**Background**

Pattern shops and mould makers cut full-size foam, wax and wood patterns, some long and flat, some tall. They need a large three-axis gantry router that takes both kinds. We expect to build 20 a year.

**Goals**

- Tool travel of 2000 mm across, 3000 mm along and 1000 mm vertically.
- Speeds of 60 m/min horizontally and 15 m/min vertically.
- A 6 kW, 24,000 rpm spindle for shanks up to 20 mm.
- Under 300 N of side force at full reach, the tool gives way by no more than 0.5 mm. Lost motion on reversal stays within 0.15 mm on the horizontal axes.
- Blanks weigh up to 300 kg. Blanks up to 3 m long also need support at their far end, for another 100 kg.
- A pattern 1 m square, 2 m high and 500 kg can be wheeled in at one end and stand on the machine's floor.
- A run into the end of horizontal travel at full speed does no damage.

**Constraints**

- Floor space of 3.6 x 5.0 m and 5.7 m of headroom, with everything that moves.
- The customer's crane lifts 3 t.
- Supply: three-phase 380 V, 50 Hz, 32 A, and compressed air at 7 bar. The control cabinet stands apart and is supplied separately.
- Guides and drives must keep working in foam, wax and wood dust. Powered guideways must not need daily lubrication by hand.
- Emergency stops within reach at the loading end and from both sides, to EN 60204-1. The customer fences the site.
- Build cost of at most €60,000, without the cabinet.

---

**What the travel and the tool force demand**

Vertical travel sets the hardest case. At the bottom, the collet hangs 1305 mm below the lower ram guides, with 300 N on it.

I estimate 143 kg for the ram, 280 kg with its saddle and 780 kg for everything that moves along the machine. With the saddle at one end of its travel, the near wall carries 0.9 x 280 + 250 = 500 kg.

**Where the bridge runs**

| Layout | At the brief's limits | Result |
|---|---|---|
| Fixed bridge, moving table | 3 m of table plus 3 m of travel needs 6 m of floor | too long |
| Portal on floor rails | 2.6 kN of drive at 2.5 m height, on guides 0.4 m apart, loads each block by 8 kN; feet 0.5 m longer bring the machine to 5.04 m | too long, or rocks on its short guides |
| Bridge on two fixed walls | drive and guides lie close to the moving mass; 4.54 m long | chosen |

**A cage that a 3 t crane can lift**

The machine weighs at least 4 t, so the cage divides at 1370 mm into two welded tiers. The lower weighs about 2 t. Six flange pairs join them, each with two M16 bolts and a dowel.

Posts are 200 x 200 x 6 tube. Diagonals and 2 mm skins stiffen the walls. Under 500 kg at mid-bay, the 200 x 100 top beam alone, clamped at its posts, bends about 0.12 mm; the skin welded below it reduces that.

The ends stay open. Only the rear has upper knee braces: at the front they would foul a 2 m wide blank more than about 0.4 m high. The price is a softer front.

**Long blanks and tall patterns in one machine**

A fixed table would block tall patterns. A driven one needs another motor, drive and rack, which would go against the cost aim. So a table and a cross rest slide by hand on supported round rails, with lever locks. The rest's bearer is level with the table and continues its clamping grid.

Pushed to the rear, both leave almost 2.9 m of floor free. The entrance is 1.2 m wide between the lower braces and 2.29 m high.

**A ram that brings its own rails**

Rails on a fixed column would hang below the bridge all the time and foul tall work. Here the rails, screw and motor travel with the ram; the guide blocks and nut stay on the saddle.

The ram is a 200 x 80 x 5 steel tube with two 30 x 40 rail pads, together 8.0 x 10⁶ mm⁴. It bends 300 x 1305² x 1625 / (3 x 210,000 x 8.0 x 10⁶) = 0.16 mm. Without the pads it would be 0.43 mm; the same section in aluminium would use up the whole 0.5 mm.

The bridge is a ribbed box, 200 x 300, of 8 mm plate with a 12 mm sole. Its twist adds 0.04 mm at the tool.

**Drives**

A 3.5 m screw with a 28 mm core whips at about 430 rpm (15.4/L² x d/4 x √(E/ρ)). Even with a 32 mm lead, 1 m/s needs 1,875 rpm. The horizontal axes therefore use module 2 racks with 30-tooth pinions on 5:1 reducers; the motors turn at 1,590 rpm.

The bridge is driven on both walls, because its guide blocks are only 396 mm apart on rails 2504 mm apart.

| Axis | Needed, accelerating at 1.5 m/s² while cutting | Available continuously | Peak |
|---|---|---|---|
| Along, near wall | 750 + 270 = 1.0 kN | 8.3 x 5 x 0.95 / 0.03 = 1.3 kN | 3.65 kN |
| Across | 420 + 300 = 0.7 kN | 5.4 x 5 x 0.95 / 0.03 = 0.85 kN | 2.2 kN |
| Vertical, air lost | 1.4 + 0.2 + 0.3 = 1.9 kN | 8.3 x 2π x 0.9 / 0.01 = 4.7 kN | 13 kN |

At peak a reducer carries 3.65 kN x 30 mm = 110 N m of its 160 N m.

Two 40 mm air cylinders pull 1390 N at 6.6 bar and balance the ram. Without them the motor would hold about 2.2 N m all day. A spring brake of 9 N m holds the ram when power fails.

Each reducer sits on a slotted plate that a set screw pushes into mesh. Tooth play of 0.05 mm and 3 arcmin in the reducer leave 0.08 mm.

**Ends of travel, dust and oil**

At full speed and force the bridge brings 390 + 7300 x 0.023 = 560 J to a pair of 420 J shock absorbers. With the saddle at one end, the near one takes about 335 J.

Pleated covers close the horizontal rails and racks. The top beams overhang the rear by 170 mm; without that, the shut cover would have 155 mm for the 270 mm it needs. An electric oiler feeds all twelve profile-rail blocks and the ball nut.

**Making 20 a year**

Castings would need large patterns for few machines. Stock tube and laser-cut plate need none, which serves the cost aim. On the cage, only narrow pads and flanges are milled, after welding and stress relief, so closed tubes need vents.

| Pieces | Material | Process |
|---|---|---|
| Posts, beams, joists, ties | S235 tube | saw, weld |
| Rail and rack pads | S235 flat | saw, weld, then mill in one setting |
| Bridge box | S235 plate | laser, weld, mill feet and pads |
| Carriages, saddle, shelf | S235 plate, 20 and 25 mm | laser, face, drill |
| Skins, hoods, covers | DC01 sheet | laser; fold where needed |
| Nut housing, bearing cartridge | C45 | mill; turn |
| Spindle clamp | 6061-T6 | mill |
| Table top | 6061-T6 tooling plate | laser, rout, tap |
| Vice nut | cast iron | mill from bar |

Rails, racks, screw, motors, reducers, spindle, bellows and cylinders are bought.

**Cables and hoses**

Leads plug into the foot of a duct on the rear left post. Water and air enter separately and lower down. Three chains in series lead to bridge, saddle and ram.

**Assembly and service**

1. Level the lower tier; fit the round rails, rest and table.
2. Lift on the upper tier, then bolt and dowel it.
3. Lay the rails and racks against their milled shoulders.
4. Set the bridge on its blocks and mesh the drives.
5. Hang the finished saddle and ram; fit the cylinders.
6. Lay chains and cables; fit the bellows, hoods and wall end covers last.

The ball nut's screws stand above the shelf, where a key reaches them. The screws that hold the spindle clamp to the ram are reached through holes in the ram's back.

Four M6 screws in a square hold the tool setter's arm on a pad on the left wall. Turned a quarter, the arm is screwed down over the wall with its lead still on, clear of the tool and of wide blanks.

**Check against the brief**

| Target | Verdict |
|---|---|
| Travel and speeds | travel met with the tool setter's arm turned away: 2000 x 3000 x 1000 mm; in place, the setter takes up the lowest 69 mm in the rear left corner. The arm's return to the same height is to be tested. 15 m/min met, at 1,500 rpm; 60 m/min needs 1,590 rpm, above the motors' rated 1,500, so their top speed must be confirmed with the maker |
| Spindle | met: 6 kW, 24,000 rpm, ER32 collet for 20 mm |
| 0.5 mm under 300 N | to be tested: ram and bridge twist give 0.2 mm; guides, clamp and cage come on top |
| 0.15 mm lost motion | to be tested; 0.08 mm calculated |
| 300 kg and 100 kg | met for the beams, at no more than 22 MPa of 235; one table beam alone sags 0.14 mm, the rest's bearer about 1 mm. The worst bush's load, with a blank at one edge, must still be checked against its rating |
| 3 m blanks | met: table and rest span the whole travel; a blank over 1.88 m wide and 41 mm thick would meet the tool setter's arm in the rear left corner, so for such a blank that arm is turned away |
| Tall pattern | missed: the pattern fits the 1.2 x 2.29 m entrance, but the floor lies 215 mm up, so wheeling it in needs a removable ramp. At 1 in 10 that runs 2.15 m out, beyond the 5.0 m of floor during loading, and 500 kg pulls back with 490 N. Its slope, its room in front of the machine, and what draws the pattern up without letting it tip or run back must be worked out before release. One joist alone under all 500 kg takes 60 MPa of 235; the 5 mm floor plate under the castors isn't calculated yet |
| Full-speed end run | to be tested; the worse absorber takes 335 J of its 420 J |
| Floor space, headroom | met: 3.22 x 4.54 m of 3.6 x 5.0 m, and 5.1 m of 5.7 m at the top of the chain's loop |
| 3 t lift | met by estimate: about 2 t, to be weighed |
| 32 A supply | to be tested: 11 kW / (√3 x 380 V) = 17 A at unity power factor; losses and the drives' real power factor come on top |
| 7 bar air | to be tested: 6.6 bar needed, which leaves only 0.4 bar for the regulator and hoses |
| Dust | to be tested: the vertical rails have only wipers, and the screw is uncovered; if dust gets in, they need bellows, which the model lacks |
| Lubrication | met for powered guideways; racks are greased by hand |
| Emergency stops | within reach, on the front faces of both front posts and outside both walls; behind those posts, the front pair would be hidden from the loading end; this and the stopping are to be tested against EN 60204-1 |
| €60,000 | not costed, so all parts must be priced before release; served by stock tube, small machined areas and the hand-slid table |

The model doesn't have the ramp yet. Other weak spots are mine too. The ram hangs ahead of the bridge's guides, so the front block on each wall carries most of the load; its life has to be calculated. The open front may sway when the saddle accelerates; how far is also to be calculated, and its posts or tie stiffened if that spoils the cut.

design.py (build123d, millimetres) builds the pieces and their assembly, and ends with product, the parts list, where each made piece names the folder of its shop programs. Its other words: bodies: what moves as one, the first standing still; joins: how the copies of a body hold; joints: a tree, each at 0 in the pose drawn; stops: copies that meet at the end of a range; couples: gears, screws, belts and cables; cables: drawn only; order: each copy with the way it comes from, and how far; show: about six seconds of the product at work; slings: cloth or cord fast to two bodies; carries: the load of its use; yearly: how many are made in a year; spec: the ratings, loads, sizes and flows of such a product; drives: what moves each axis; tools: tool points with their payload; unit: two parts of one bought reducer or screw; tolerances: datums, sizes and fits that matter, by piece. Part 1 of 7:

FILE: design.py
"""Three-axis high-wall gantry router, stroke 2000 x 3000 x 1000. x runs across the cage, y back from its front face, z up."""
import functools
import math
from collections import namedtuple

from build123d import *


X, Y, Z = Vector(1, 0, 0), Vector(0, 1, 0), Vector(0, 0, 1)
SIDES = (-1, 1)  # left, right
Tube = namedtuple("Tube", "w h wall r")
Flat = namedtuple("Flat", "w h length")
Pad = namedtuple("Pad", "w h length stock edge hole", defaults=(0, 0))  # a welded flat, milled down to h; beyond edge it keeps a shoulder
Plug = namedtuple("Plug", "thread d tail_d")
Rail = namedtuple("Rail", "w h waist pitch screw sink height gap block_w block_l steel_l holes deep")
Chain = namedtuple("Chain", "w radius fixed_run moving_run kg_per_m")
Fold = namedtuple("Fold", "line t length")  # a folded sheet: its middle line, thickness and length
Bore = namedtuple("Bore", "kind size points out depth sink pitch", defaults=(0, 0))

# ---- Screws and their holes: ISO 261, 273, 4762, 7380, 10642, 4032 and 4035
PITCH = {3: 0.5, 4: 0.7, 5: 0.8, 6: 1, 8: 1.25, 10: 1.5, 12: 1.75, 16: 2, 20: 2.5}
CLEARANCE = {3: 3.4, 4: 4.5, 5: 5.5, 6: 6.6, 8: 9, 10: 11, 12: 13, 14: 15, 16: 17.5}
COUNTERBORE = {6: 11, 8: 14, 10: 18}
CAP_HEAD = {3: (5.5, 2.5), 4: (7, 3), 5: (8.5, 4), 6: (10, 5), 8: (13, 6), 10: (16, 8), 16: (24, 14)}  # head, key
BUTTON_HEAD = {4: (7.6, 2.2, 2.5), 5: (9.5, 2.75, 3), 6: (10.5, 3.3, 4)}  # head, its height, key
COUNTERSINK = 2.24  # times the thread
DRILL_POINT = 118
LEAD_IN = 0.5

# ---- Strokes, from the pose
X_POSE = 88
X_RANGE, Y_RANGE, Z_RANGE = (-1000 - X_POSE, 1000 - X_POSE), (-1590, 1410), (-760, 240)
SWITCH_OVERRUN, BUFFER_OVERRUN = 6, 10  # beyond the stroke; welded dogs stray by 3

# ---- Cage
CLEAR_WIDTH, LENGTH, HEIGHT, TIER = 2400, 4150, 2710, 1370
POST = Tube(200, 200, 6, 12)
BASE_END, BASE_SIDE = Tube(160, 160, 6, 12), Tube(200, 160, 6, 12)
TOP_BEAM, TIE = Tube(200, 100, 6, 12), Tube(120, 200, 6, 12)
LEDGE, STRUT, LOWER_STRUT, BRACE = Tube(80, 100, 5, 10), Tube(60, 60, 4, 8), Tube(80, 80, 4, 8), Tube(100, 50, 4, 8)
JOIST, JOISTS, JOIST_PITCH = Tube(80, 120, 4, 8), 7, 495
HOLLOW_VENT = 8  # the shut hollows of both tiers and the bridge breathe through these during stress relief
TOP_BEAM_L = LENGTH + 170  # it overhangs the rear post, so that the rear bellows has room to shut
INNER_X = CLEAR_WIDTH / 2
WALL_X, OUTER_X = INNER_X + POST.w / 2, INNER_X + POST.w
POST_YS = (POST.h / 2, LENGTH / 2, LENGTH - POST.h / 2)
BAY = (LENGTH - 3 * POST.h) / 2
BAY_YS = (POST.h + BAY / 2, LENGTH - POST.h - BAY / 2)
FOOT_T = 20
FOOT_BOSS, FOOT_PITCH, FOOT_THREAD, FOOT_WAY = Flat(80, 20, 170), BAY - 160, 20, 22  # a levelling foot under each end of the side beams
FOOT_PAD, FOOT_PAD_T, FOOT_HEX, FOOT_H, FOOT_NUT = 100, 10, (24, 8), 90, (30, 10)  # the feet are drawn wound up, level with the posts
BASE_TOP, BED_T, BED_SETBACK, BED_GAP = 210, 5, 90, 2
FLANGE_T, EAR_W, EAR_L, VENT = 15, 220, 55, 60
FLANGE_STOCK = 20  # the six flanges of a tier are faced in one plane after welding
TIER_BOLT, TIER_BOLT_X, TIER_BOLT_Y, TIER_DOWEL, TIER_DOWEL_X = 16, 82, 130, 12, 42  # the upper tier is then set on the lower, and each pair of flanges is drilled and reamed as one
GUSSET_L, GUSSET_H, GUSSET_T, GUSSET_TIP = 50, 45, 10, 10
LEDGE_TOP, CAP_T = 1255, 3
BRACE_ANGLE, BRACE_REACH, BRACE_Y = 55, 538, 35
TIER_GAP = 2  # each tier beam stands back from the joint, so that only the flanges bear
LOWER_BAY = (BASE_TOP, TIER - TIER_GAP - POST.h)  # the openings in the walls, from and to
UPPER_BAY = (TIER + TIER_GAP + POST.h, HEIGHT - TOP_BEAM.h)
LOWER_DIAGONAL_ANGLE, UPPER_DIAGONAL_ANGLE = 31, 33
SKIN_T, SKIN_X = 2, 1380
BAND_W, RIB_W, RIB_DEPTH = 120, 100, 25
LOWER_BAND_ZS, UPPER_BAND_Z = (288, 1105), 1700

# ---- Profile rails (size 30 and 25, narrow blocks), module 2 rack and pinion, their pads
RAIL_30 = Rail(28, 26, 20.5, 80, 8, 12, 45, 6, 60, 97.4, 70, 40, 10)
RAIL_25 = Rail(23, 22, 16.6, 60, 6, 9, 40, 5.5, 48, 84, 58, 35, 8)
RAIL_PLAY, RAIL_END = 0.1, 20  # from the last screw to the end, at least
# Both tiers, bridge and ram are stress-relieved after welding; their pads are then milled and drilled in one setting on the portal mill,
# with a shoulder for each profile rail and rack. The pads of a wall are two lengths each
SHOULDER, SHIM_T = 3, 2
Y_PAD, X_PAD, Z_PAD = Pad(50, 12, 1840, 16, RAIL_30.w / 2), Pad(50, 12, 2440, 16, RAIL_30.w / 2), Pad(30, 40, 1500, 45, 9, 9 - RAIL_25.w / 2)
Y_RACK_PAD, X_RACK_PAD = Pad(30, 20, 1625, 25, 8), Pad(30, 20, 2125, 25, 8)
Y_RAIL_L, Y_RACK_L = 2 * Y_PAD.length, 2 * Y_RACK_PAD.length
MODULE, TEETH, PRESSURE_ANGLE, BACKLASH = 2, 30, 20, 0.05
PITCH_R = MODULE * TEETH / 2
RACK, RACK_PITCH, RACK_HOLE_Y, RACK_SCREW, RACK_SINK = 24, 125, 14, 6, 7  # racks are laid from shorter lengths
PINION_FACE, PINION_HUB, PINION_L, PINION_WASHER, PINION_WASHER_T, PINION_SCREW = 26, 45, 60, 34, 4, 10
LOCK_WASHER = (10.7, 16.6, 0, 2)  # bore, outside, from and to
DOG = Flat(16, 12, 40)
STOP_BLOCK, BUFFER_Z = Flat(40, 60, 76), 60
# Hydraulic shock absorbers, M25 x 1.5, 420 J each: the bridge brings 560 J to a pair at full speed and force, the saddle 190 J to one
BUFFER_D, BUFFER_L, BUFFER_STROKE, BUFFER_NOSE, BUFFER_NUT, BUFFER_GLAND = 25, 107, 23, 20, (30, 8), 10
PLUNGER_D, PLUNGER_PISTON, PLUNGER_BUTTON, PLUNGER_END = 8, 16, 20, 10
BUFFER_REACH = BUFFER_NOSE + BUFFER_STROKE + PLUNGER_END  # from the stop block to the plunger's tip
SWITCH_D, SWITCH_PITCH, SWITCH_L, SWITCH_GAP, SWITCH_NUT = 12, 1, 75, 2, (18, 6)

# ---- Servos (130 flange, pilot 110, bolt circle 145) and 5:1 planetary reducers
SERVO, SERVO_FLANGE, SERVO_PILOT, SERVO_PILOT_L, SERVO_PCD, SERVO_BOLT = 130, 12, 110, 5, 145, 8
SERVO_SHAFT, SERVO_SHAFT_L, ROTOR_D, ENCODER_D, ENCODER_L = 22, 55, 60, 100, 36
X_SERVO_L, Y_SERVO_L, Z_SERVO_L = 135, 160, 240
POWER_SOCKET, ENCODER_SOCKET, SOCKET_L = 55, 18, 14  # from the motor's tail
POWER_PLUG, ENCODER_PLUG, PLUG_ELBOW, PLUG_TAIL = Plug(23, 28, 20), Plug(17, 22, 15), 35, 35  # M23 and M17
RATIO, REDUCER_L, REDUCER_D, REDUCER_FLANGE, REDUCER_FLANGE_T, REDUCER_PCD = 5, 130, 105, 142, 14, 126
REDUCER_PILOT, REDUCER_PILOT_L, ADAPTER_T, REDUCER_BOLT = 80, 4, 20, 8
OUTPUT_D, OUTPUT_L, OUTPUT_COLLAR, OUTPUT_COLLAR_L, CARRIER_D, CARRIER_L, HUB_D = 25, 65, 35, 8, 80, 60, 44
KEY_W, KEY_H, KEY_L = 8, 3, 36  # DIN 6885
RUN_PLAY = 0.05
# Each reducer stands on a slotted plate, which a set screw pushes toward the rack until the mesh is right
DRIVE_PLATE, DRIVE_BOLT, DRIVE_BOLT_GRID, DRIVE_TRAVEL, DRIVE_WINDOW = Flat(REDUCER_FLANGE, 12, 168), 8, (100, 144), 2, 72
JACK, JACK_GAP, JACK_SCREW, JACK_SCREW_L, JACK_BOLT, JACK_BOLT_PITCH = Flat(12, 12, 40), 3, 6, 16, 5, 24
JACK_BACK = DRIVE_PLATE.w / 2 + JACK_GAP + JACK.w / 2
WASHER_8, WASHER_14 = (8.4, 16, 0, 1.6), (15, 28, 0, 2.5)  # ISO 7089

# ---- Y axis, across the wall from its middle, outward positive
Y_RAIL_U, Y_PINION_U, Y_SWITCH_U, Y_STOP_U = -48, 16, -8, 5
Y_RAIL_Y = 2230  # the rail's middle
CARRIAGE_T, CARRIAGE_Y0, CARRIAGE_Y1 = 20, 2072, 2568
Y_BLOCK_YS, Y_DRIVE_Y, Y_SWITCH_Y = (2122, 2518), 2446, 2550
DECK = Y_PAD.h + RAIL_30.height + CARRIAGE_T  # from the face that carries the pads to the face that carries a drive
CARRIAGE_TOP = HEIGHT + DECK
BEAM_BOLT, BEAM_BOLT_U, BEAM_BOLT_Y, BEAM_DOWEL = 10, 75, 70, 10  # each carriage is screwed to its beam foot, and the dowel holes are reamed through both as one
APRON_T, APRON_NOTCH, APRON_SCREW, APRON_SCREW_U = 5, (156, 49), 6, 70

# ---- Bellows and the blue end covers of the walls
FOLD, CLOTH, BELLOWS_H, BELLOWS_GAP = 22, 1, 100, 4
Y_PLEATS, X_PLEATS, FRAME_T, FRAME_SCREW = 100, 66, 6, 5  # a pleat shuts to 2.7 and opens to 35
LEAN_FOOT, LEAN_TOP, LEAN_FOLD = 7, 53, 12  # between its frames, the inner flank of the left front bellows leans back from the wall's edge
LEAN_START, LEAN_IN, LEAN_OUT = 8, 12, 2  # in pleats: upright at the front, then going over into the lean, and out of it at the carriage
SHEET = 1.5
END_PLATE_W, END_PLATE_H, END_PLATE_T = 208, 215, 10
END_COVER_D, END_COVER_CHAMFER, END_COVER_SCREW, END_COVER_SCREW_ZS = 110, 26, 4, (30, 90)
LID_GAP = 0.1
COVER_PLAY = 0.3  # a side, between a welded cover and what it slips over: room for both coats

# ---- Bridge
BEAM_Y0, BEAM_D, BEAM_H, BEAM_L = 2160, 200, 300, 3144
BEAM_T, BEAM_SOLE_T, BEAM_RIBS, BEAM_RIB_PITCH, BEAM_RIB_HOLE = 8, 12, 7, 430, (100, 190)
BEAM_FOOT_L, BEAM_FOOT_STOCK = BEAM_L / 2 - INNER_X, 15  # the ends of the sole are thicker plate, milled with the pads
BEAM_Y1, BEAM_TOP = BEAM_Y0 + BEAM_D, CARRIAGE_TOP + BEAM_H
BEAM_Y = BEAM_Y0 + BEAM_D / 2
WEB_H = BEAM_H - BEAM_T - BEAM_SOLE_T
X_RAIL_ZS = (CARRIAGE_TOP + 35, BEAM_TOP - X_PAD.w / 2)
X_BLOCK_X, X_DRIVE_X, X_DRIVE_Y, X_SWITCH_X, X_SWITCH_Y, X_STOP_Y = 130, 60, 2232, 162, 2256, 2250
RACK_GUARD, RACK_GUARD_Y = Flat(6, 50, 2400), 2308  # closes the gap behind the pinion
X_BELLOWS_Y0, X_BELLOWS_Y1, X_ANCHOR_X, X_FRAME_LEG = 2087, 2300, 1440, 29
STRIP_Y, STRIP_H, STRIP_D, STRIP_L, TRAY_T = 2090, 45, 110, 2390, 2
HOOD_X0, HOOD_Y0, HOOD_H, HOOD_SCREW, HOOD_SCREW_GRID = 1225, 2078, 423, 6, (140, 220)
HOOD_Y1, HOOD_X1 = CARRIAGE_Y1 - 5, BEAM_L / 2 + BEAM_T + SHEET

# ---- Saddle
SADDLE_W, SADDLE_H, SADDLE_T, SADDLE_Z0 = 360, 460, 25, 2790
SADDLE_BACK = BEAM_Y0 - X_PAD.h - RAIL_30.height
SADDLE_FRONT = SADDLE_BACK - SADDLE_T
SHELF_D, SHELF_TOP, SHELF_SCREW, SHELF_SCREW_XS = 215, BEAM_TOP + DECK, 8, (-160, -120, 120, 160)
SHELF_Y1, SHELF_Z = SADDLE_BACK + SHELF_D, SHELF_TOP - CARRIAGE_T / 2
CHEEK_T, CHEEK_SCREW, CHEEK_SCREW_ZS, CHEEK_SCREW_YS = 5, 5, (2890, 2980), (2170, 2215)
Z_RAIL_X, Z_BLOCK_ZS = 70, (2885, 3205)
Z_SWITCH_Z, Z_SWITCH_Y, SWITCH_BRACKET_X, SWITCH_BRACKET, SWITCH_SCREW_XS = 3200, 2012, 125, (50, 80, 36), (148, 165)
BRACKET_T, BRACKET_SCREW = 3, 5

# ---- Ram
RAM, RAM_Z0, RAM_Z1, RAM_SOLE_T = Tube(200, 80, 5, 10), 2575, 4180, 5
RAM_BACK = SADDLE_FRONT - RAIL_25.height - Z_PAD.h
RAM_Y, RAM_FRONT, RAM_Z = RAM_BACK - RAM.h / 2, RAM_BACK - RAM.h, (RAM_Z0 + RAM_Z1) / 2
SOLE_SLOT = (130, 40)  # the coolant hoses are fished through it, and it drains the ram
RAM_COVER_Y0, RAM_COVER_Y1, RAM_COVER_Z0, RAM_COVER_Z1, RAM_COVER_CHAMFER = 1800, 1960, 2955, 4500, 25
RAM_COVER_SCREW, RAM_COVER_SCREW_Y, RAM_COVER_SCREW_ZS = 5, 1945, (3100, 3600, 4100)
LEAD_HOLE, LEAD_BORE, LEAD_HOLE_X, LEAD_HOLE_Y = 35, 28, 22, 1870  # the grommet where the spindle's cable leaves the cover; its plug passes through
RAM_WAYS, GROMMET_HOLE, GROMMET_BORE, GROMMET_LIP = {2: 4140, 3: 4112}, 16, 12, 2  # the height at which the hose of each lane enters

# ---- Z screw (ball screw 32 x 10, nut 50 with flange 80 on a 65 circle, journals 25) and its bearings
SCREW_D, SCREW_LEAD, SCREW_Y = 32, 10, (SADDLE_FRONT + RAM_BACK) / 2
JOURNAL, JOURNAL_L, JOURNAL_THREAD, JOURNAL_PITCH, DRIVE_END, DRIVE_END_L, TAIL_L = 25, 65, 18, 1.5, 20, 30, 20
NUT_D, NUT_L, NUT_FLANGE, NUT_FLANGE_T, NUT_FLATS, NUT_PCD, NUT_BOLT, NUT_SINK = 50, 90, 80, 16, 62, 65, 8, 9
NUT_ANGLES = (0, 45, 135, 180, 225, 315)
NUT_HOUSING_W, NUT_HOUSING_FRONT, NUT_HOUSING_H, NUT_Z = 88, 32, 60, 3260  # above the shelf, where a key reaches its screws on the finished machine
NUT_HOUSING_BOLT_X, NUT_HOUSING_BOLT_ZS = 33, (10, 32)
Z_BUFFER_D, Z_BUFFER_L, Z_BUFFER_GRIP, Z_BUFFER_SEAT = 64, 40, 1.2, 14  # one ring on the nut meets the tail block above the stroke, one on the cartridge meets the nut below it
BEARING_25, BEARING_20 = (25, 33.6, 52, 15), (20, 27, 42, 15)  # 7205 and 6205; 32004: bore, inner ring, outside, width
CIRCLIP_25, CIRCLIP_20, CIRCLIP_T, CIRCLIP_GROOVE = (23.9, 3, 4.4), (19, 2.6, 4), 1.2, 1.3  # DIN 471: groove, width of ring and of lug
TAIL_BLOCK_R, TAIL_BLOCK_W, TAIL_BLOCK_EAR, TAIL_BLOCK_H, TAIL_LIP = 32, 110, 13, 50, 8
TAIL_BOLT, TAIL_BOLT_GRID = 8, (92, 30)  # the cartridge is the datum: a shim each is ground to bring nut and tail in line with it
TAIL_PAD = Pad(TAIL_BLOCK_W, 5, TAIL_BLOCK_H, 8)
TAIL_FLOAT, BALL_D = 4, 8  # the lower bearing is free to move as the screw warms
TAIL_BLOCK_Z = NUT_Z - NUT_HOUSING_H - Z_BUFFER_L - BUFFER_OVERRUN - Z_RANGE[1] - TAIL_BLOCK_H
SCREW_Z0 = TAIL_BLOCK_Z + TAIL_BLOCK_H - TAIL_LIP - TAIL_FLOAT
HEAD_T, HEAD_STOCK, HEAD_STEP_Y, LIFTING_THREAD, LIFTING_X, LIFTING_Y = 18, 20, 1950, 10, 70, 1934  # faced behind the step; eye bolts go in ahead of it
HEAD_TOP = RAM_Z1 + HEAD_T
CARTRIDGE_D, CARTRIDGE_FLANGE_T, CARTRIDGE_SEAT, CARTRIDGE_LIP, CARTRIDGE_PCD, CARTRIDGE_BOLT = 68, 10, 48, 44, 88, 6
CARTRIDGE_L = HEAD_TOP - (NUT_Z + NUT_FLANGE_T + Z_BUFFER_L + BUFFER_OVERRUN - Z_RANGE[0])
RETAINER_D, RETAINER_T, RETAINER_GAP, SLIP = 104, 8, 0.5, 0.04
SPACER_D, SPACER_L, LOCK_NUT_D, LOCK_NUT_L = 33, 19, 38, 15
COUPLING_D, COUPLING_L, COUPLING_Z = 56, 62, 21
STOOL_D, STOOL_H, STOOL_WINDOW, STOOL_WINDOW_Z = 165, 112, 25, 70

# ---- Balance cylinders, bore 40
BALANCER_X, BALANCER_Y, BALANCER_Z, BALANCER_L = 145, 1950, 3030, 1264
BARREL_D, BALANCER_BORE, BALANCER_CAP, BALANCER_CAP_R, BALANCER_CAP_L, BALANCER_SPIGOT = 46, 40, 58, 3, 30, 12
BALANCER_NOSE, BALANCER_NOSE_L, BALANCER_NUT, FINE = 30, 38, (41, 10), 1.5
ROD_D, ROD_THREAD, ROD_THREAD_L, ROD_NUT, PISTON_L = 16, 14, 35, (21, 7), 30
PISTON_Z = BALANCER_Z + BALANCER_CAP_L + BALANCER_SPIGOT - Z_RANGE[0] + 50  # the buffer stops the ram well before the pistons bottom
PORT, PORT_PITCH, PORT_L, ELBOW_L, ELBOW_D, ELBOW_Z, AIR_WAY, AIR_WAY_Y = 9.73, 0.907, 6, 20, 14, 12, 5, 14  # G1/8
ARM_W, ARM_T, ARM_BOLT, ARM_BOLT_PITCH = 66, 25, 8, 40
LUG, LUG_T, LUG_L, LUG_TOP, LUG_BOLT, LUG_BOLT_GRID, LUG_BOLT_DOWN = 60, 10, 50, 2670, 5, (26, 20), 38
ROD_FLOAT, ROD_END_PLAY = 2.5, 0.5  # the rod only pulls: it floats in its lug between two washers, and its nuts are locked on each other
ROD_Z0 = LUG_TOP + WASHER_14[3] + ROD_END_PLAY - ROD_THREAD_L

# ---- Spindle, 125 with an ER32 nut, and its clamp
SPINDLE_D, SPINDLE_L, SPINDLE_Z0, SPINDLE_Y = 125, 300, 2400, 1840
SPINDLE_NOSE_D, SPINDLE_NOSE_L, SPINDLE_SHAFT, COLLET_NUT, COLLET_NUT_L, SPINDLE_REACH, TOOL_D = 84, 20, 40, 50, 23, 60, 20
ROTOR_END, COLLET_D, COLLET_SEAT, COLLET_CONE = 70, 32, -48, 28
SPINDLE_PLUG, SPINDLE_PLUG_L, SPINDLE_PLUG_Y, WATER_X, WATER_Y, WATER_D, WATER_L = 24, 48, -20, 38, 22, 13, 20
WATER_WAY_Z = 2748  # the coolant hoses run down inside the ram
CLAMP_W, CLAMP_H, CLAMP_Z0, CLAMP_R, CLAMP_SLIT, CLAMP_EAR, CLAMP_BLEND = 160, 100, 2570, 75, 2, 48, 12
CLAMP_BOLT, CLAMP_BOLT_GRID, CLAMP_SINK = 8, (142, 62), 8
CLAMP_MOUNT_GRID, CLAMP_PAD, KEY_WAY = (90, 50), Pad(110, 8, CLAMP_W, 12, 40), 15  # its screws are reached through the ram's back, with the spindle in place

# ---- Table and cross rest, on supported round rails (SBR20)
ROUND_X, ROUND_L, ROUND_D, ROUND_Z, ROUND_FOOT, ROUND_FOOT_T, ROUND_WEB = INNER_X - LEDGE.w / 2, 4110, 20, 27, 45, 5, (18, 8)
ROUND_PITCH, ROUND_HOLES, ROUND_SCREW = 150, 30, 5
BUSH_W, BUSH_H, BUSH_L, BUSH_TOP, BUSH_HOLES, BUSH_SCREW, BUSH_DEEP, BUSH_MOUTH = 48, 39, 50, 23, 35, 6, 12, 15
RAIL_STOP_T, RAIL_STOP_TOP, RAIL_STOP_SCREW = 6, 30, 6
RAIL_BUFFER_D, RAIL_BUFFER_L, RAIL_BUFFER_GRIP, RAIL_BUFFER_MOUTH = 32, 25, 0.5, 16
LEDGE_PAD = Pad(50, 6, 2070, 10)  # two lengths on each ledge, milled level after welding
ROUND_SEAT = LEDGE_TOP + LEDGE_PAD.h
BUSH_Z, BUSH_SINK = ROUND_SEAT + ROUND_Z + BUSH_TOP, 9  # the bushes' tops
LOCK_BORE, LOCK_RISE = 21, 0.55  # raised above the rail, so that only the lips come near it
LOCK_LIFT, LOCK_SCREW, LOCK_SCREW_L, LOCK_SCREW_PITCH = 1, 8, 16, 32  # a lock block hangs on two shoulder screws (ISO 7379), free to rise
TABLE_BEAM, TABLE_W, TABLE_Y0, TABLE_D = Tube(120, 200, 8, 12), 2340, 880, 860
RUNNER, RUNNER_X, RUNNER_BOLT, RUNNER_BOLT_X = Flat(100, 15, TABLE_D), 1140, 8, 1110  # a thin plate under each side of the table carries its bushes
TAB_W, TAB_L, TAB_R = 50, 55, 5  # the tab that the lock hangs on
BUSHES, BUSH_PITCH, BUSH_GROUP_PITCH = 3, 120, 560  # a front and a rear group on each side
PAN_T, PAN_GAP = 2, 2  # the sheet that closes the table's underside
TABLE_Z0 = BUSH_Z + RUNNER.h
TABLE_Y, TABLE_PITCH, TABLE_Z1 = TABLE_Y0 + TABLE_D / 2, (TABLE_D - TABLE_BEAM.w) / 2, TABLE_Z0 + TABLE_BEAM.h
TOP_T, TOP_Y0, TOP_SCREW, TOP_SCREW_PITCH, TOP_SCREWS, TOP_FRONT_ROW = 15, TABLE_Y0 + 80, 8, 400, 6, TABLE_Y0 + 98
GRID_THREAD, GRID_PITCH, GRID_COLUMNS, GRID_YS = 8, 200, 12, (1090, 1230, 1370, 1510, 1650)
LEVER_Y, LEVER_L, LEVER_THREAD, LEVER_STUD, LEVER_HUB, LEVER_HUB_H, LEVER_RISE = TABLE_Y0 - TAB_L + BUSH_L / 2, 63, 8, 80, 18, 26, 39
LEVER_ANGLES, LEVER_TURN = (-5, -58, 100, 180), 45
REST, REST_W, REST_Y, REST_Z0, REST_RAIL_L = Tube(80, 50, 6, 10), 2360, 2940, 1335, 2310  # its rail takes sliding fixtures
SHOE, SHOE_X, SHOE_Y, SHOE_REBATE = Flat(150, 60, 230), 1115, REST_Y + 25, 60  # the rest's carriages: blocks with a rebate for the bushes
SHOE_BOLT, SHOE_BOLT_XS, SHOE_BOLT_SINK, REST_BUSH_PITCH, REST_LEVER_Y = 8, (1060, 1100), 9, 170, SHOE_Y + 30
REST_BUFFER_X, REST_BUFFER_D, REST_BUFFER_L, REST_BUFFER_STUD, REST_BUFFER_STUD_L = 1110, 25, 20, 6, 18
UPRIGHT_X, UPRIGHT_W, UPRIGHT_D = 1130, 12, 30
BEARER = REST._replace(w=REST.h, h=REST.w)  # on the uprights, level with the table top: long blanks lie on both, through the whole Y stroke
CENTRE_W, CENTRE_H, CENTRE_T, CENTRE_Z, CENTRE_BOLT, CENTRE_BOLT_GRID, CENTRE_PLAY = 108, 76, 30, 1480, 8, (80, 46), 1
CENTRE_BOSS, CENTRE_BOSS_BORE, CENTRE_BOSS_H = 56, 42, 5
KNOB_D, KNOB_H, KNOB_THREAD, KNOB_STUD, KNOB_Y = 32, 10, 8, 30, 21
VICE_D, VICE_COLLAR, VICE_COLLAR_L, VICE_NOSE, VICE_L, VICE_THREAD_L, VICE_KEY, VICE_HOLE = 20, 24, 6, 8, 380, 215, 10, 25
VICE_RUNOUT, VICE_RUNOUT_D = 6, 16.5  # the thread is left-handed, so that the vice closes clockwise
JAW, JAW_Y, JAW_RANGE, JAW_SCREW, JAW_SCREW_GRID, JAW_KEY = Flat(80, 25, 120), 1160, (-120, 35), 8, (22, 30), 4
FENCE, FENCE_Y = Flat(40, 25, 250), GRID_YS[3]  # it goes on any row of the grid, so the vice takes 0 to 550
VICE_NUT_W, VICE_NUT_L, VICE_NUT_BELOW, TONGUE_W, SLOT_R, SLIDE_PLAY = 64, 60, 22, 44, 7, 0.05
SETTER_X, SETTER_Y, SETTER_D, SETTER_H, SETTER_FOOT = -980, 3230, 40, 55, 70  # in the stroke's rear left corner; pushed right back, the table passes 41 under the arm
SETTER_ARM, SETTER_ARM_X = (340, 80, 12), -1110
SETTER_PAD, SETTER_PAD_X, SETTER_ARM_BOLT, SETTER_ARM_GRID = (66, 66, 10), -1245, 6, (40, 40)  # a square grid: turned a quarter, the arm is screwed down over the wall, out of the tool's way
CORD_X, CORD_HOLE = -115, 6  # the cord that hangs under the table tethers the vice's key

# ---- Cable ways. The loop of the Z chain stands above the ram
LANE, CHAIN_H, CHAIN_WALL, CHAIN_PITCH, CHAIN_END, CHAIN_FLOOR, CHAIN_SCREW, CHAIN_SPARE, CHAIN_PIN = 12, 38, 1.5, 40, 40, 4, 5, 20, 8
Y_LANE_X, X_LANE_Y, Z_LANE_X = -1422, 2376, -21  # the first lane of each chain
Y_LANES, X_LANES, Z_LANES = 13, 11, 5
Y_CHAIN_X, X_CHAIN_Y = Y_LANE_X - LANE * (Y_LANES - 1) / 2, X_LANE_Y + LANE * (X_LANES - 1) / 2
Z_CHAIN_X = Z_LANE_X - LANE * (Z_LANES - 1) / 2
Y_CHAIN_END, X_CHAIN_END = 2280, 85  # where the moving runs end: on the bridge, and from the saddle's middle
Y_CHAIN_FIXED = Y_CHAIN_END + sum(Y_RANGE) / 2
Y_BEND = Y_CHAIN_FIXED - Y_RANGE[1] / 2 - CHAIN_SPARE  # a chain's bend travels half as far as its moving end
X_BEND = X_CHAIN_END - X_RANGE[0] / 2 + CHAIN_SPARE
Z_CHAIN_FIXED, Z_CHAIN_END, Z_BEND = 3400, 4370, 4880
Y_CHAIN = Chain(LANE * Y_LANES + 6, 125, Y_CHAIN_FIXED - Y_BEND, Y_CHAIN_END - Y_BEND, 1.55)
X_CHAIN = Chain(LANE * X_LANES + 6, 75, X_BEND - X_CHAIN_END, X_BEND - X_CHAIN_END - X_POSE, 1.35)
Z_CHAIN = Chain(LANE * Z_LANES + 6, 75, Z_BEND - Z_CHAIN_FIXED, Z_BEND - Z_CHAIN_END, 0.85)
Y_UPPER_Z = CARRIAGE_TOP - CHAIN_H / 2
Y_LOWER_Z = Y_UPPER_Z - 2 * Y_CHAIN.radius
X_LOWER_Z = BEAM_TOP + 28
X_UPPER_Z = X_LOWER_Z + 2 * X_CHAIN.radius
CHAIN_POST_T, CHAIN_POST_W, CHAIN_POST_SCREW, CHAIN_POST_PITCH, GUIDE_PITCH = 4, 70, 6, 40, 60
Z_REAR_Y = SHELF_Y1 - CHAIN_H / 2
Z_FRONT_Y = Z_REAR_Y - 2 * Z_CHAIN.radius
HEAD_Y1 = Z_FRONT_Y - CHAIN_H / 2 - CHAIN_POST_T
GUIDE_W, GUIDE_T, GUIDE_TOP, GUIDE_WINDOW, CHAIN_DECK_X, CHAIN_DECK_W = 100, 10, 3900, (64, 50), 60, 90
Y_TRAY_Y0, Y_TRAY_Y1, Y_TRAY_W, Y_TRAY_BACK, TRAY_LIP = 500, 3940, 184, 180, 45
X_TRAY_W, X_TRAY_L, X_TRAY_FLANGE = 175, 1195, 50  # each tray is two like lengths
DUCT, DUCT_Z0, DUCT_Z1, SOCKET_PLATE_T, SOCKET_ROW = Tube(200, 120, 3, 6), 1600, 2490, 8, 40
DUCT_LIP, DUCT_SCREW, DUCT_SCREW_X, DUCT_SCREW_PITCH, DUCT_ROOF_Z, DUCT_ROOF_L, DRAIN = 28, 5, 81, 390, 2560, 165, 8
EARTH_SCREW, EARTH_SPOT, DUCT_WAY_Z = 8, (-84, 42), 1680
HOSE_PLATE, HOSE_Y, HOSE_Z = (150, 120, SOCKET_PLATE_T), 3820, 1400  # water and air come in apart from the sockets, and below them
CONDUIT, CONDUIT_L, STOP_CONDUIT_YS, TIE_CONDUIT_X, TIE_CONDUIT_Z, OIL_CONDUIT_X = Tube(40, 25, 2, 4), 1300, (1125, 2930), 700, 2540, 150
CONDUIT_BUSH_L, CONDUIT_BUSH_WALL, CONDUIT_BUSH_GRIP = 12, 1.5, 0.4
INLET_THREAD, INLET_D, INLET_L = 20, 26, 40
FRONT_STOP_X, FRONT_STOP_Z, REAR_STOP_Y, REAR_STOP_Z = 1290, 1625, 3700, 1470  # on the front of each front post, and outside each wall
STOP_PAD, STOP_PAD_T, STOP_BOX, STOP_BOX_H, STOP_HOLES, STOP_SCREW, STOP_HEAD = 90, 6, 68, 53, 52, 4, 40
STOP_RISE = STOP_PAD_T + STOP_BOX_H / 2  # from the wall to the glands
GLAND_D, GLAND_L = 22, 24
TEE_Z, TEE_L, TEE_D, TEE_SCREW = 3500, 25, 15, 4
BOARD_W, BOARD_D, BOARD_T, BOARD_X, BOARD_Y, BOARD_HOLES, BOARD_SCREW, STANDOFF_L = 110, 60, 1.6, -1510, 2230, (100, 50), 3, 20
TERMINAL_XS, TERMINAL_Y = {"trunk": -32, "pump": -14, "Y2": -3, "Y1": 10, "Z": 23, "X": 36}, 25  # on the board

# ---- Central oiling, behind the bridge
PUMP_X, PUMP_Z, PUMP_W, PUMP_D, PUMP_HEAD, PUMP_TANK, PUMP_EAR_T, PUMP_SCREW, PUMP_SCREW_PITCH = -1060, 2990, 150, 110, 60, 100, 4, 6, 172
PUMP_PAD, PUMP_PAD_X, PUMP_INLET_X = (360, 70, 10), -990, -45
PUMP_PILLAR, PUMP_SCREW_Y = Flat(20, 60, 110), 20  # the pump stands off, so that its filler is clear of the tray above
MANIFOLD, MANIFOLD_L, MANIFOLD_PITCH, MANIFOLD_SCREW, MANIFOLD_SCREW_PITCH, NIPPLE_D, NIPPLE_L = 16, 100, 18, 4, 84, 9, 12
BRIDGE_MANIFOLD_X, SADDLE_MANIFOLD = -870, (-130, 2210)
OIL_LANE, OIL_RISER_X, OIL_HOLE, OIL_DROP = 5, -780, 12, (65, 2115)  # where the lines pass the X tray and the shelf
OIL_LANE_Y = X_LANE_Y + LANE * OIL_LANE


# ======== Patterns, holes and stock shapes
BELOW, ABOVE = (Align.CENTER, Align.CENTER, Align.MAX), (Align.CENTER, Align.CENTER, Align.MIN)


def at(x, y, z, up=Z, along=None):
    """A place whose z axis points along up."""
    return Plane((x, y, z), x_dir=along or (Y if abs(up.X) > 0.9 else X), z_dir=up).location


def row(pitch, count, middle=0):
    return [middle + pitch * (k - (count - 1) / 2) for k in range(count)]


def grid(dx, dy, x=0, y=0):
    return [(x + i * dx / 2, y + j * dy / 2) for i in SIDES for j in SIDES]


def ring(pcd, angles, x=0, y=0):
    return [(x + pcd / 2 * math.cos(math.radians(a)), y + pcd / 2 * math.sin(math.radians(a))) for a in angles]


def level(spots, z):
    return [(x, y, z) for x, y in spots]


def drill_size(bore):
    if bore.kind in ("tapped", "blind"):
        return round(round((bore.size - (bore.pitch or PITCH[bore.size])) * 10 + 0.01) / 10, 1)
    return {"plain": bore.size, "reamed": bore.size, "fitted": bore.size + 2 * RUN_PLAY}.get(bore.kind) or CLEARANCE[bore.size]


def drill_depth(bore):
    """How deep the drill cuts its full diameter: three pitches past a blind thread."""
    return bore.depth + 3 * PITCH[bore.size] if bore.kind == "blind" else bore.depth


def drill(bores):
    """Cuts the holes of a table in the part being built. Kinds: clear, sunk and countersunk for a screw, fitted for a shoulder screw; tapped, blind, plain, reamed."""
    for b in bores:
        with Locations(*[at(*p, b.out) for p in b.points]):
            Cylinder((b.size if b.kind in ("tapped", "blind") else drill_size(b)) / 2, b.depth, align=BELOW, mode=Mode.SUBTRACT)
            if b.sink:
                Cylinder(COUNTERBORE[b.size] / 2, b.sink, align=BELOW, mode=Mode.SUBTRACT)
            if b.kind == "countersunk":
                Cone(b.size / 2, COUNTERSINK * b.size / 2, (COUNTERSINK - 1) * b.size / 2, align=BELOW, mode=Mode.SUBTRACT)
            if b.kind == "blind":
                r = drill_size(b) / 2
                Cylinder(r, drill_depth(b), align=BELOW, mode=Mode.SUBTRACT)
                with Locations((0, 0, -drill_depth(b))):
                    Cone(0, r, r / math.tan(math.radians(DRILL_POINT / 2)), align=BELOW, mode=Mode.SUBTRACT)


def seats(places, *bores):
    """Where the screws of these holes bear, on each copy."""
    return [place * at(*(Vector(p) - b.out * b.sink), b.out) for place in places for b in bores for p in b.points]


def sawn(section, length, holes=(), mitres=None):
    """A length of tube or flat along z, about its middle; mitres lean the two cuts toward x."""
    with BuildPart() as bar:
        with BuildSketch():
            if isinstance(section, Tube):
                RectangleRounded(section.w, section.h, section.r)
                RectangleRounded(section.w - 2 * section.wall, section.h - 2 * section.wall, section.r - section.wall, mode=Mode.SUBTRACT)
            else:
                Rectangle(section.w, section.h)
        extrude(amount=length / 2 + (section.w if mitres else 0), both=True)
        for end, mitre in zip(SIDES, mitres or ()):
            split(bisect_by=Plane((0, 0, end * length / 2), z_dir=(-math.tan(math.radians(mitre)), 0, 1)), keep=Keep.TOP if end < 0 else Keep.BOTTOM)
        drill(holes)
    return bar.part


def vent(tube, out, z=0):
    """The vent of a sawn tube, in the wall that faces out."""
    return [Bore("plain", HOLLOW_VENT, [(out.X * tube.w / 2, out.Y * tube.h / 2, z)], out, tube.wall)]


def milled_pad(pad, holes):
    """Along z, welded on y = 0; its shoulder is toward +x."""
    with BuildPart() as part:
        with BuildSketch():
            Rectangle(pad.w, pad.h, align=(Align.CENTER, Align.MIN))
            if pad.edge:
                with Locations((pad.edge, pad.h)):
                    Rectangle(pad.w / 2 - pad.edge, SHOULDER, align=Align.MIN)
        extrude(amount=pad.length / 2, both=True)
        drill(holes)
    return part.part


def plate(w, h, t, holes=(), r=0):
    """A rectangle of plate on z = 0, about its middle."""
    with BuildPart() as part:
        with BuildSketch():
            RectangleRounded(w, h, r) if r else Rectangle(w, h)
        extrude(amount=t)
        drill(holes)
    return part.part


def shaped(corners, t, holes=()):
    """A plate on z = 0 with a straight-sided outline."""
    with BuildPart() as part:
        with BuildSketch():
            Polygon(*corners, align=None)
        extrude(amount=t, dir=Z)
        drill(holes)
    return part.part


def folded(fold, holes=()):
    """A sheet folded along z, about its middle; the inside radius is one thickness."""
    with BuildPart() as part:
        with BuildSketch() as section:
            with BuildLine():
                FilletPolyline(*fold.line, radius=1.5 * fold.t)
            trace(line_width=fold.t)
        extrude(section.sketch, amount=fold.length / 2, both=True)
        drill(holes)
    return part.part


def turned(profile, holes=()):
    """A profile of (diameter, z) revolved about z."""
    with BuildPart() as part:
        with BuildSketch(Plane.XZ):
            Polygon(*[(d / 2, z) for d, z in profile], align=None)
        revolve(axis=Axis.Z)
        drill(holes)
    return part.part


def sleeve(bore, outside, z0, z1):
    return [(bore, z0), (outside, z0), (outside, z1), (bore, z1)]


def channel(w, depth, t, length):
    return Fold([(-(w - t) / 2, 0), (-(w - t) / 2, depth - t / 2), ((w - t) / 2, depth - t / 2), ((w - t) / 2, 0)], t, length)


def bevelled(w, depth, chamfer):
    """Three sides of a box that opens to +y, its two corners cut off."""
    return [(-w / 2, 0), (-w / 2, chamfer - depth), (chamfer - w / 2, -depth), (w / 2 - chamfer, -depth), (w / 2, chamfer - depth), (w / 2, 0)]


def lid(fold, back, holes=()):
    """The plate that closes a bevelled cover's end, from its front to y = back."""
    inset = fold.t / 2 + LID_GAP
    (x0, _), (_, y1), (x2, y2) = fold.line[:3]
    with BuildPart() as part:
        with BuildSketch() as outline:
            with Locations((0, back)):
                Polygon(*bevelled(-2 * (x0 + inset), back - y2 - inset, x2 - x0 - inset * (1 - math.tan(math.pi / 8))), align=None)
            fillet(outline.vertices().filter_by(lambda v: v.Y < back - 1), 2 * fold.t)
        extrude(amount=fold.t, dir=Z)
        drill(holes)
    return part.part


# ======== Standard parts
@functools.cache
def cap_screw(m, length):
    head, key = CAP_HEAD[m]
    with BuildPart() as screw:
        add(turned([(0, -length), (m - 1, -length), (m, 0.5 - length), (m, 0), (head, 0), (head, 0.9 * m), (head - 0.2 * m, m), (0, m)]))
        with BuildSketch(Plane.XY.offset(m)):
            RegularPolygon(key / 2, 6, major_radius=False)
        extrude(amount=-0.55 * m, mode=Mode.SUBTRACT)
    return screw.part


@functools.cache
def button_screw(m, length):
    head, high, key = BUTTON_HEAD[m]
    with BuildPart() as screw:
        with BuildSketch(Plane.XZ):
            with BuildLine():
                Polyline((0.22 * head, high), (0, high), (0, -length), (m / 2 - 0.5, -length), (m / 2, 0.5 - length), (m / 2, 0), (head / 2, 0), (head / 2, 0.15 * high))
                RadiusArc((head / 2, 0.15 * high), (0.22 * head, high), -0.6 * head)
            make_face()
        revolve(axis=Axis.Z)
        with BuildSketch(Plane.XY.offset(high)):
            RegularPolygon(key / 2, 6, major_radius=False)
        extrude(amount=-0.6 * high, mode=Mode.SUBTRACT)
    return screw.part


@functools.cache
def flat_screw(m, length):
    with BuildPart() as screw:
        add(turned([(0, -length), (m - 1, -length), (m, 0.5 - length), (m, (1 - COUNTERSINK) * m / 2), (COUNTERSINK * m, 0), (0, 0)]))
        with BuildSketch():
            RegularPolygon(BUTTON_HEAD.get(m, (0, 0, 5))[2] / 2, 6, major_radius=False)
        extrude(amount=-0.44 * m, mode=Mode.SUBTRACT)
    return screw.part


def socket_headed(profile, key, top, deep):
    with BuildPart() as screw:
        add(turned(profile))
        with BuildSketch(Plane.XY.offset(top)):
            RegularPolygon(key / 2, 6, major_radius=False)
        extrude(amount=-deep, mode=Mode.SUBTRACT)
    return screw.part


def set_screw(m, length):
    return socket_headed([(0, -length), (0.8 * m, -length), (m, 0.1 * m - length), (m, 0), (0, 0)], m / 2, 0, 0.6 * m)


def shoulder_screw(d, length):
    """ISO 7379 with an M6 thread; the shoulder's end is on z = 0."""
    return socket_headed([(0, -11), (5, -11), (6, -10.5), (6, -2.6), (4.6, -2.6), (4.6, 0), (d, 0), (d, length), (13, length), (13, length + 5.5), (0, length + 5.5)], 4, length + 5.5, 3.3)


def washer(size):
    return turned(sleeve(*size))


def hex_nut(m, flats, height):
    with BuildPart() as nut:
        with BuildSketch():
            RegularPolygon(flats / 2, 6, major_radius=False)
        extrude(amount=height)
        add(turned([(m, 0), (flats, 0), (1.2 * flats, 0.06 * flats), (1.2 * flats, height - 0.06 * flats), (flats, height), (m, height)]), mode=Mode.INTERSECT)
    return nut.part


def dowel(d, length):
    return turned([(0, 0), (0.8 * d, 0), (d, 0.1 * d), (d, length - 0.1 * d), (0.8 * d, length), (0, length)])


def grommet(wall, hole=GROMMET_HOLE, bore=GROMMET_BORE):
    return turned([(bore, GROMMET_LIP), (hole + 6, GROMMET_LIP), (hole + 6, 0), (hole, 0), (hole, -wall), (hole + 2, -wall), (hole - 1, -wall - GROMMET_LIP), (bore, -wall - GROMMET_LIP)])


def inner_ring(bearing):
    return turned(sleeve(bearing[0], bearing[1], 0, bearing[3]))


def outer_ring(bearing):
    """With its balls and seals, whose faces lie a little below the ring's."""
    _, inner, d, w = bearing
    lip = inner + 2 * RUN_PLAY
    return turned([(lip, 0.5), (d - 7, 0.5), (d - 7, 0), (d - 1, 0), (d, 0.5), (d, w - 0.5), (d - 1, w), (d - 7, w), (d - 7, w - 0.5), (lip, w - 0.5)])


def deep_groove(ring, bearing, mode):
    """The balls, drawn as one hoop with the outer ring, run in the inner ring's groove and hold the two together."""
    with BuildPart() as part:
        add(ring(bearing))
        with Locations((0, 0, bearing[3] / 2)):
            Torus((bearing[0] + bearing[2]) / 4, BALL_D / 2 + RUN_PLAY * (mode == Mode.SUBTRACT), mode=mode)
    return part.part


def circlip(size):
    groove, wide, lug = size
    with BuildPart() as clip:
        with BuildSketch():
            with Locations((-0.2 * wide, 0)):
                Circle(groove / 2 + 0.8 * wide)
            Rectangle(groove, 3 * lug, align=(Align.MIN, Align.CENTER))
            Circle(groove / 2 + lug, mode=Mode.INTERSECT)
            Circle(groove / 2, mode=Mode.SUBTRACT)
            Rectangle(groove, lug, align=(Align.MIN, Align.CENTER), mode=Mode.SUBTRACT)
            with Locations(*[((groove + lug) / 2 - 0.8, s * lug) for s in SIDES]):
                Circle(1, mode=Mode.SUBTRACT)
        extrude(amount=CIRCLIP_T)
    return clip.part


def rail_section(rail, play=0):
    w, waist, h = rail.w / 2 + play, rail.waist / 2 + play, rail.h
    half = [(w, -play), (w, 0.45 * h), (waist, 0.58 * h), (waist, 0.68 * h), (w, 0.8 * h), (w, 0.95 * h + play), (w - 0.05 * h, h + play)]
    return half + [(-x, y) for x, y in half[::-1]]


def rail_spots(rail, length):
    return row(rail.pitch, (length - 2 * RAIL_END) // rail.pitch + 1)


def rail_holes(rail, length):
    return Bore("sunk", rail.screw, [(0, rail.h, z) for z in rail_spots(rail, length)], Y, rail.h, rail.sink)


def block_holes(rail):
    return Bore("tapped", rail.screw, [(x, rail.height, z) for x, z in grid(rail.holes, rail.holes)], Y, rail.deep)


def profile_rail(rail, length):
    """Along z, standing on y = 0."""
    with BuildPart() as part:
        with BuildSketch():
            Polygon(*rail_section(rail), align=None)
        extrude(amount=length / 2, both=True)
        drill([rail_holes(rail, length)])
    return part.part


def guide_block(rail):
    """Steel body between two end caps with their wipers."""
    with BuildPart() as part:
        with Locations((0, (rail.height + rail.gap) / 2, 0)):
            Box(rail.block_w, rail.height - rail.gap, rail.steel_l)
            Box(rail.block_w - 2, rail.height - rail.gap - 2, rail.block_l)
        with BuildSketch():
            Polygon(*rail_section(rail, RAIL_PLAY), align=None)
        extrude(amount=rail.block_l, both=True, mode=Mode.SUBTRACT)
        drill([block_holes(rail)])
    return part.part


def pad_holes(pad, rail):
    points = [(pad.hole, pad.h, z) for z in rail_spots(rail, pad.length)]
    return [Bore("tapped", rail.screw, points, Y, pad.h) if pad.h < 4 * rail.screw else Bore("blind", rail.screw, points, Y, 15)]


# ======== Cage: two welded tiers, bolted together at six flanges
LOWER_POST_L, UPPER_POST_L = TIER - FLANGE_T - FOOT_T, UPPER_BAY[1] - TIER - FLANGE_T
LEDGE_L, PROP_L = LENGTH - 2 * CAP_T, LEDGE_TOP - LEDGE.h - BASE_TOP - BED_T
BED_L = LENGTH / 2 - BED_SETBACK
BRACE_L, BRACE_MITRES = BRACE_REACH / math.cos(math.radians(BRACE_ANGLE)), (90 - BRACE_ANGLE, -BRACE_ANGLE)
LOWER_DIAGONAL_L = (LOWER_BAY[1] - LOWER_BAY[0]) / math.sin(math.radians(LOWER_DIAGONAL_ANGLE))
UPPER_DIAGONAL_L = (UPPER_BAY[1] - UPPER_BAY[0]) / math.sin(math.radians(UPPER_DIAGONAL_ANGLE))
LOWER_MITRES, UPPER_MITRES = (90 - LOWER_DIAGONAL_ANGLE,) * 2, (90 - UPPER_DIAGONAL_ANGLE,) * 2
BAND = channel(BAND_W, RIB_DEPTH, SKIN_T, BAY)
LOWER_RIB = channel(RIB_W, RIB_DEPTH, SKIN_T, LOWER_BAND_ZS[1] - LOWER_BAND_ZS[0] - BAND_W)
UPPER_RIB = channel(RIB_W, RIB_DEPTH, SKIN_T, UPPER_BAY[1] - UPPER_BAND_Z - BAND_W / 2)
FOOT_BOSS_HOLES = [Bore("tapped", FOOT_THREAD, [(0, -FOOT_BOSS.h / 2, 0)], -Y, FOOT_BOSS.h)]
BASE_SIDE_HOLES = [Bore("plain", FOOT_WAY, [(0, -BASE_SIDE.h / 2, z) for z in row(FOOT_PITCH, 2)], -Y, BASE_SIDE.wall)]
BASE_END_VENT, JOIST_VENT, TIER_BEAM_VENT, LEDGE_VENT = (vent(tube, -Y) for tube in (BASE_END, JOIST, POST, LEDGE))  # underneath
LOWER_DIAGONAL_VENT, UPPER_DIAGONAL_VENT = vent(LOWER_STRUT, X), vent(STRUT, -X)  # under the lower ones and on top of the upper ones
BRACE_VENT = vent(BRACE, X)  # toward the corner that it spans
TIE_VENT, PROP_VENT = vent(TIE, X), vent(STRUT, Y)  # at the back
TOP_BEAM_VENT = vent(TOP_BEAM, -Y, POST_YS[1] - TOP_BEAM_L / 2)  # into the middle post, which is open at its flange
FLANGE_BOLTS = Bore("clear", TIER_BOLT, [(s * TIER_BOLT_X, -TIER_BOLT_Y, FLANGE_T) for s in SIDES], Z, FLANGE_T)
FLANGE_DOWEL = Bore("reamed", TIER_DOWEL, [(TIER_DOWEL_X, -TIER_BOLT_Y, FLANGE_T)], Z, FLANGE_T)
FLANGE_HOLES = [FLANGE_BOLTS, FLANGE_DOWEL]

SKIN_WAY = Bore("plain", GROMMET_HOLE, [(BAY / 2 - STOP_RISE, FRONT_STOP_Z - sum(UPPER_BAY) / 2, SKIN_T)], Z, SKIN_T)  # for the tool setter's lead; the four skins are alike, so three of these stay spare


def round_rail_spots(length):
    return [(s * ROUND_HOLES / 2, z) for z in row(ROUND_PITCH, length // ROUND_PITCH + 1) for s in SIDES]


LEDGE_PAD_HOLES = [Bore("tapped", ROUND_SCREW, [(x, LEDGE_PAD.h, z - LEDGE_PAD.length / 2) for x, z in round_rail_spots(ROUND_L) if z > 0], Y, LEDGE_PAD.h)]


def make_foot_plate():
    return plate(POST.w, POST.h, FOOT_T, r=POST.r)


def make_foot_boss():
    return sawn(FOOT_BOSS, FOOT_BOSS.length, FOOT_BOSS_HOLES)


def make_levelling_foot():
    # The spindle is turned by its hexagon; it swivels in the pad, which is drawn as one with it
    with BuildPart() as foot:
        add(turned([(0, 0), (FOOT_PAD, 0), (FOOT_PAD, FOOT_PAD_T / 2), (FOOT_PAD / 2, FOOT_PAD_T), (FOOT_THREAD, FOOT_PAD_T), (FOOT_THREAD, FOOT_H - 2), (FOOT_THREAD - 4, FOOT_H), (0, FOOT_H)]))
        with BuildSketch(Plane.XY.offset(FOOT_PAD_T)):
            RegularPolygon(FOOT_HEX[0] / 2, 6, major_radius=False)
        extrude(amount=FOOT_HEX[1])
    return foot.part


def make_lower_post():
    return sawn(POST, LOWER_POST_L)


def make_upper_post():
    return sawn(POST, UPPER_POST_L)


def make_base_end_beam():
    return sawn(BASE_END, CLEAR_WIDTH, BASE_END_VENT)


def make_base_side_beam():
    return sawn(BASE_SIDE, BAY, BASE_SIDE_HOLES)


def make_joist():
    return sawn(JOIST, CLEAR_WIDTH, JOIST_VENT)


def make_bed_plate():
    return plate(CLEAR_WIDTH - 2 * BED_GAP, BED_L, BED_T)


def make_tier_beam():
    return sawn(POST, BAY, TIER_BEAM_VENT)


def make_top_beam():
    return sawn(TOP_BEAM, TOP_BEAM_L, TOP_BEAM_VENT)


def make_end_tie():
    return sawn(TIE, CLEAR_WIDTH, TIE_VENT)


def make_lower_diagonal():
    return sawn(LOWER_STRUT, LOWER_DIAGONAL_L, LOWER_DIAGONAL_VENT, LOWER_MITRES)


def make_upper_diagonal():
    return sawn(STRUT, UPPER_DIAGONAL_L, UPPER_DIAGONAL_VENT, UPPER_MITRES)


def make_brace():
    return sawn(BRACE, BRACE_L, BRACE_VENT, BRACE_MITRES)


def make_ledge():
    return sawn(LEDGE, LEDGE_L, LEDGE_VENT)


def make_ledge_pad():
    return milled_pad(LEDGE_PAD, LEDGE_PAD_HOLES)


def make_ledge_cap():
    return plate(LEDGE.w, LEDGE.h, CAP_T, r=LEDGE.r)


def make_ledge_prop():
    return sawn(STRUT, PROP_L, PROP_VENT)


def make_tier_flange():
    with BuildPart() as flange:
        with BuildSketch() as outline:
            Rectangle(POST.w, POST.h)
            fillet(outline.vertices().group_by(Axis.Y)[-1], POST.r)
            with Locations((0, -(POST.h + EAR_L) / 2)):
                Rectangle(EAR_W, EAR_L)
            fillet(outline.vertices().group_by(Axis.Y)[0], 5)
            Circle(VENT / 2, mode=Mode.SUBTRACT)
        extrude(amount=FLANGE_T)
        drill(FLANGE_HOLES)
    return flange.part


def make_flange_gusset():
    return shaped([(0, 0), (GUSSET_L, 0), (GUSSET_L, GUSSET_TIP), (GUSSET_TIP, GUSSET_H), (0, GUSSET_H)], GUSSET_T)


def make_lower_skin():
    return plate(BAY, LOWER_BAY[1] - LOWER_BAY[0], SKIN_T)


def make_upper_skin():
    return plate(BAY, UPPER_BAY[1] - UPPER_BAY[0], SKIN_T, [SKIN_WAY])


def make_skin_band():
    return folded(BAND)


def make_lower_skin_rib():
    return folded(LOWER_RIB)


def make_upper_skin_rib():
    return folded(UPPER_RIB)


def along_x(x, y, z):
    return at(x, y, z, X, Y)


def along_y(x, y, z):
    return at(x, y, z, Y, -X)


def leaning(foot, run, angle, length, rise=Z):
    """A mitred tube that starts at foot and climbs at angle toward run."""
    c, s = math.cos(math.radians(angle)), math.sin(math.radians(angle))
    return at(*(Vector(foot) + (run * c + rise * s) * (length / 2)), run * c + rise * s, run * s - rise * c)


def diagonals(tube, bay, angle, length, toward):
    """One in each bay; toward is 1 if they climb to the middle post, -1 if away from it."""
    reach = (bay[1] - bay[0]) / math.tan(math.radians(angle))
    return [leaning((s * (INNER_X + tube.h / 2), y - k * toward * reach / 2, bay[0]), Y * (k * toward), angle, length) for s in SIDES for y, k in zip(BAY_YS, (1, -1))]


def flanges(z):
    """The ears point to the front, outward at the middle post, and to the back."""
    return [at(s * WALL_X, y, z, Z, way) for s in SIDES for y, way in zip(POST_YS, (X, Y * s, -X))]


BAYS = [(s, y) for s in SIDES for y in BAY_YS]
FEET, FOOT_BOSS_Z0 = [(s * WALL_X, y) for s, middle in BAYS for y in row(FOOT_PITCH, 2, middle)], BASE_TOP - BASE_SIDE.h - FOOT_BOSS.h
AT = {  # the places of each piece's copies; left before right, front before back
    "Foot plate": [at(s * WALL_X, y, 0) for s in SIDES for y in POST_YS],
    "Lower post": [at(s * WALL_X, y, FOOT_T + LOWER_POST_L / 2) for s in SIDES for y in POST_YS],
    "Upper post": [at(s * WALL_X, y, UPPER_BAY[1] - UPPER_POST_L / 2) for s in SIDES for y in POST_YS],
    "Base end beam": [along_x(0, y, BASE_TOP - BASE_END.h / 2) for y in (BASE_END.w / 2, LENGTH - BASE_END.w / 2)],
    "Base side beam": [along_y(s * WALL_X, y, BASE_TOP - BASE_SIDE.h / 2) for s, y in BAYS],
    "Foot boss": [along_x(x, y, FOOT_BOSS_Z0 + FOOT_BOSS.h / 2) for x, y in FEET],
    "Levelling foot": [at(x, y, 0) for x, y in FEET],
    "Foot nut": [at(x, y, FOOT_BOSS_Z0, -Z) for x, y in FEET],
    "Joist": [along_x(0, y, BASE_TOP - JOIST.h / 2) for y in row(JOIST_PITCH, JOISTS, LENGTH / 2)],
    "Bed plate": [at(0, y, BASE_TOP) for y in row(BED_L, 2, LENGTH / 2)],
    "Lower tier beam": [along_y(s * WALL_X, y, LOWER_BAY[1] + POST.h / 2) for s, y in BAYS],
    "Upper tier beam": [along_y(s * WALL_X, y, UPPER_BAY[0] - POST.h / 2) for s, y in BAYS],
    "Top beam": [along_y(s * WALL_X, TOP_BEAM_L / 2, HEIGHT - TOP_BEAM.h / 2) for s in SIDES],
    "End tie": [along_x(0, y, HEIGHT - TIE.h / 2) for y in (TIE.w / 2, LENGTH - TIE.w / 2)],
    "Lower diagonal": diagonals(LOWER_STRUT, LOWER_BAY, LOWER_DIAGONAL_ANGLE, LOWER_DIAGONAL_L, 1),
    "Upper diagonal": diagonals(STRUT, UPPER_BAY, UPPER_DIAGONAL_ANGLE, UPPER_DIAGONAL_L, -1),
    "End brace": [leaning((s * (INNER_X - BRACE_REACH), y, BASE_TOP), X * s, BRACE_ANGLE, BRACE_L) for s in SIDES for y in (BRACE_Y, LENGTH - BRACE_Y)],
    "Knee brace": [leaning((s * (INNER_X - BRACE_REACH), LENGTH - TIE.w / 2, HEIGHT - TIE.h), X * s, BRACE_ANGLE, BRACE_L, -Z) for s in SIDES],
    "Ledge": [along_y(s * ROUND_X, LENGTH / 2, LEDGE_TOP - LEDGE.h / 2) for s in SIDES],
    "Ledge pad": [at(s * ROUND_X, (LENGTH + k * LEDGE_PAD.length) / 2, LEDGE_TOP, Y * k, X * -k) for s in SIDES for k in SIDES],
    "Ledge cap": [along_y(s * ROUND_X, y, LEDGE_TOP - LEDGE.h / 2) for s in SIDES for y in (0, LENGTH - CAP_T)],
    "Ledge prop": [at(s * (INNER_X - STRUT.w / 2), y, BASE_TOP + BED_T + PROP_L / 2) for s, y in BAYS],
    "Lower flange": flanges(TIER - FLANGE_T),
    "Upper flange": flanges(TIER),
    "Lower gusset": [f * at(-GUSSET_T / 2, -POST.h / 2, 0, X, -Y) for f in flanges(TIER - FLANGE_T)],
    "Upper gusset": [f * at(GUSSET_T / 2, -POST.h / 2, FLANGE_T, -X, -Y) for f in flanges(TIER)],
    "Lower skin": [at(s * SKIN_X, y, sum(LOWER_BAY) / 2, X * s) for s, y in BAYS],
    "Upper skin": [at(s * (SKIN_X + SKIN_T / 2) - k * SKIN_T / 2, y, sum(UPPER_BAY) / 2, X * k, Y * k) for (s, y), k in zip(BAYS, 2 * SIDES)],
    "Lower skin band": [at(s * SKIN_X, y, z, Y, Z * -s) for s, y in BAYS for z in LOWER_BAND_ZS],
    "Upper skin band": [at(s * SKIN_X, y, UPPER_BAND_Z, Y, Z * -s) for s, y in BAYS],
    "Lower skin rib": [at(s * SKIN_X, y, sum(LOWER_BAND_ZS) / 2, Z, Y * s) for s, y in BAYS],
    "Upper skin rib": [at(s * SKIN_X, y, UPPER_BAY[1] - UPPER_RIB.length / 2, Z, Y * s) for s, y in BAYS],
    "Tier bolt": seats(flanges(TIER), FLANGE_BOLTS),
    "Tier nut": [p * at(0, 0, -2 * FLANGE_T, -Z) for p in seats(flanges(TIER), FLANGE_BOLTS)],
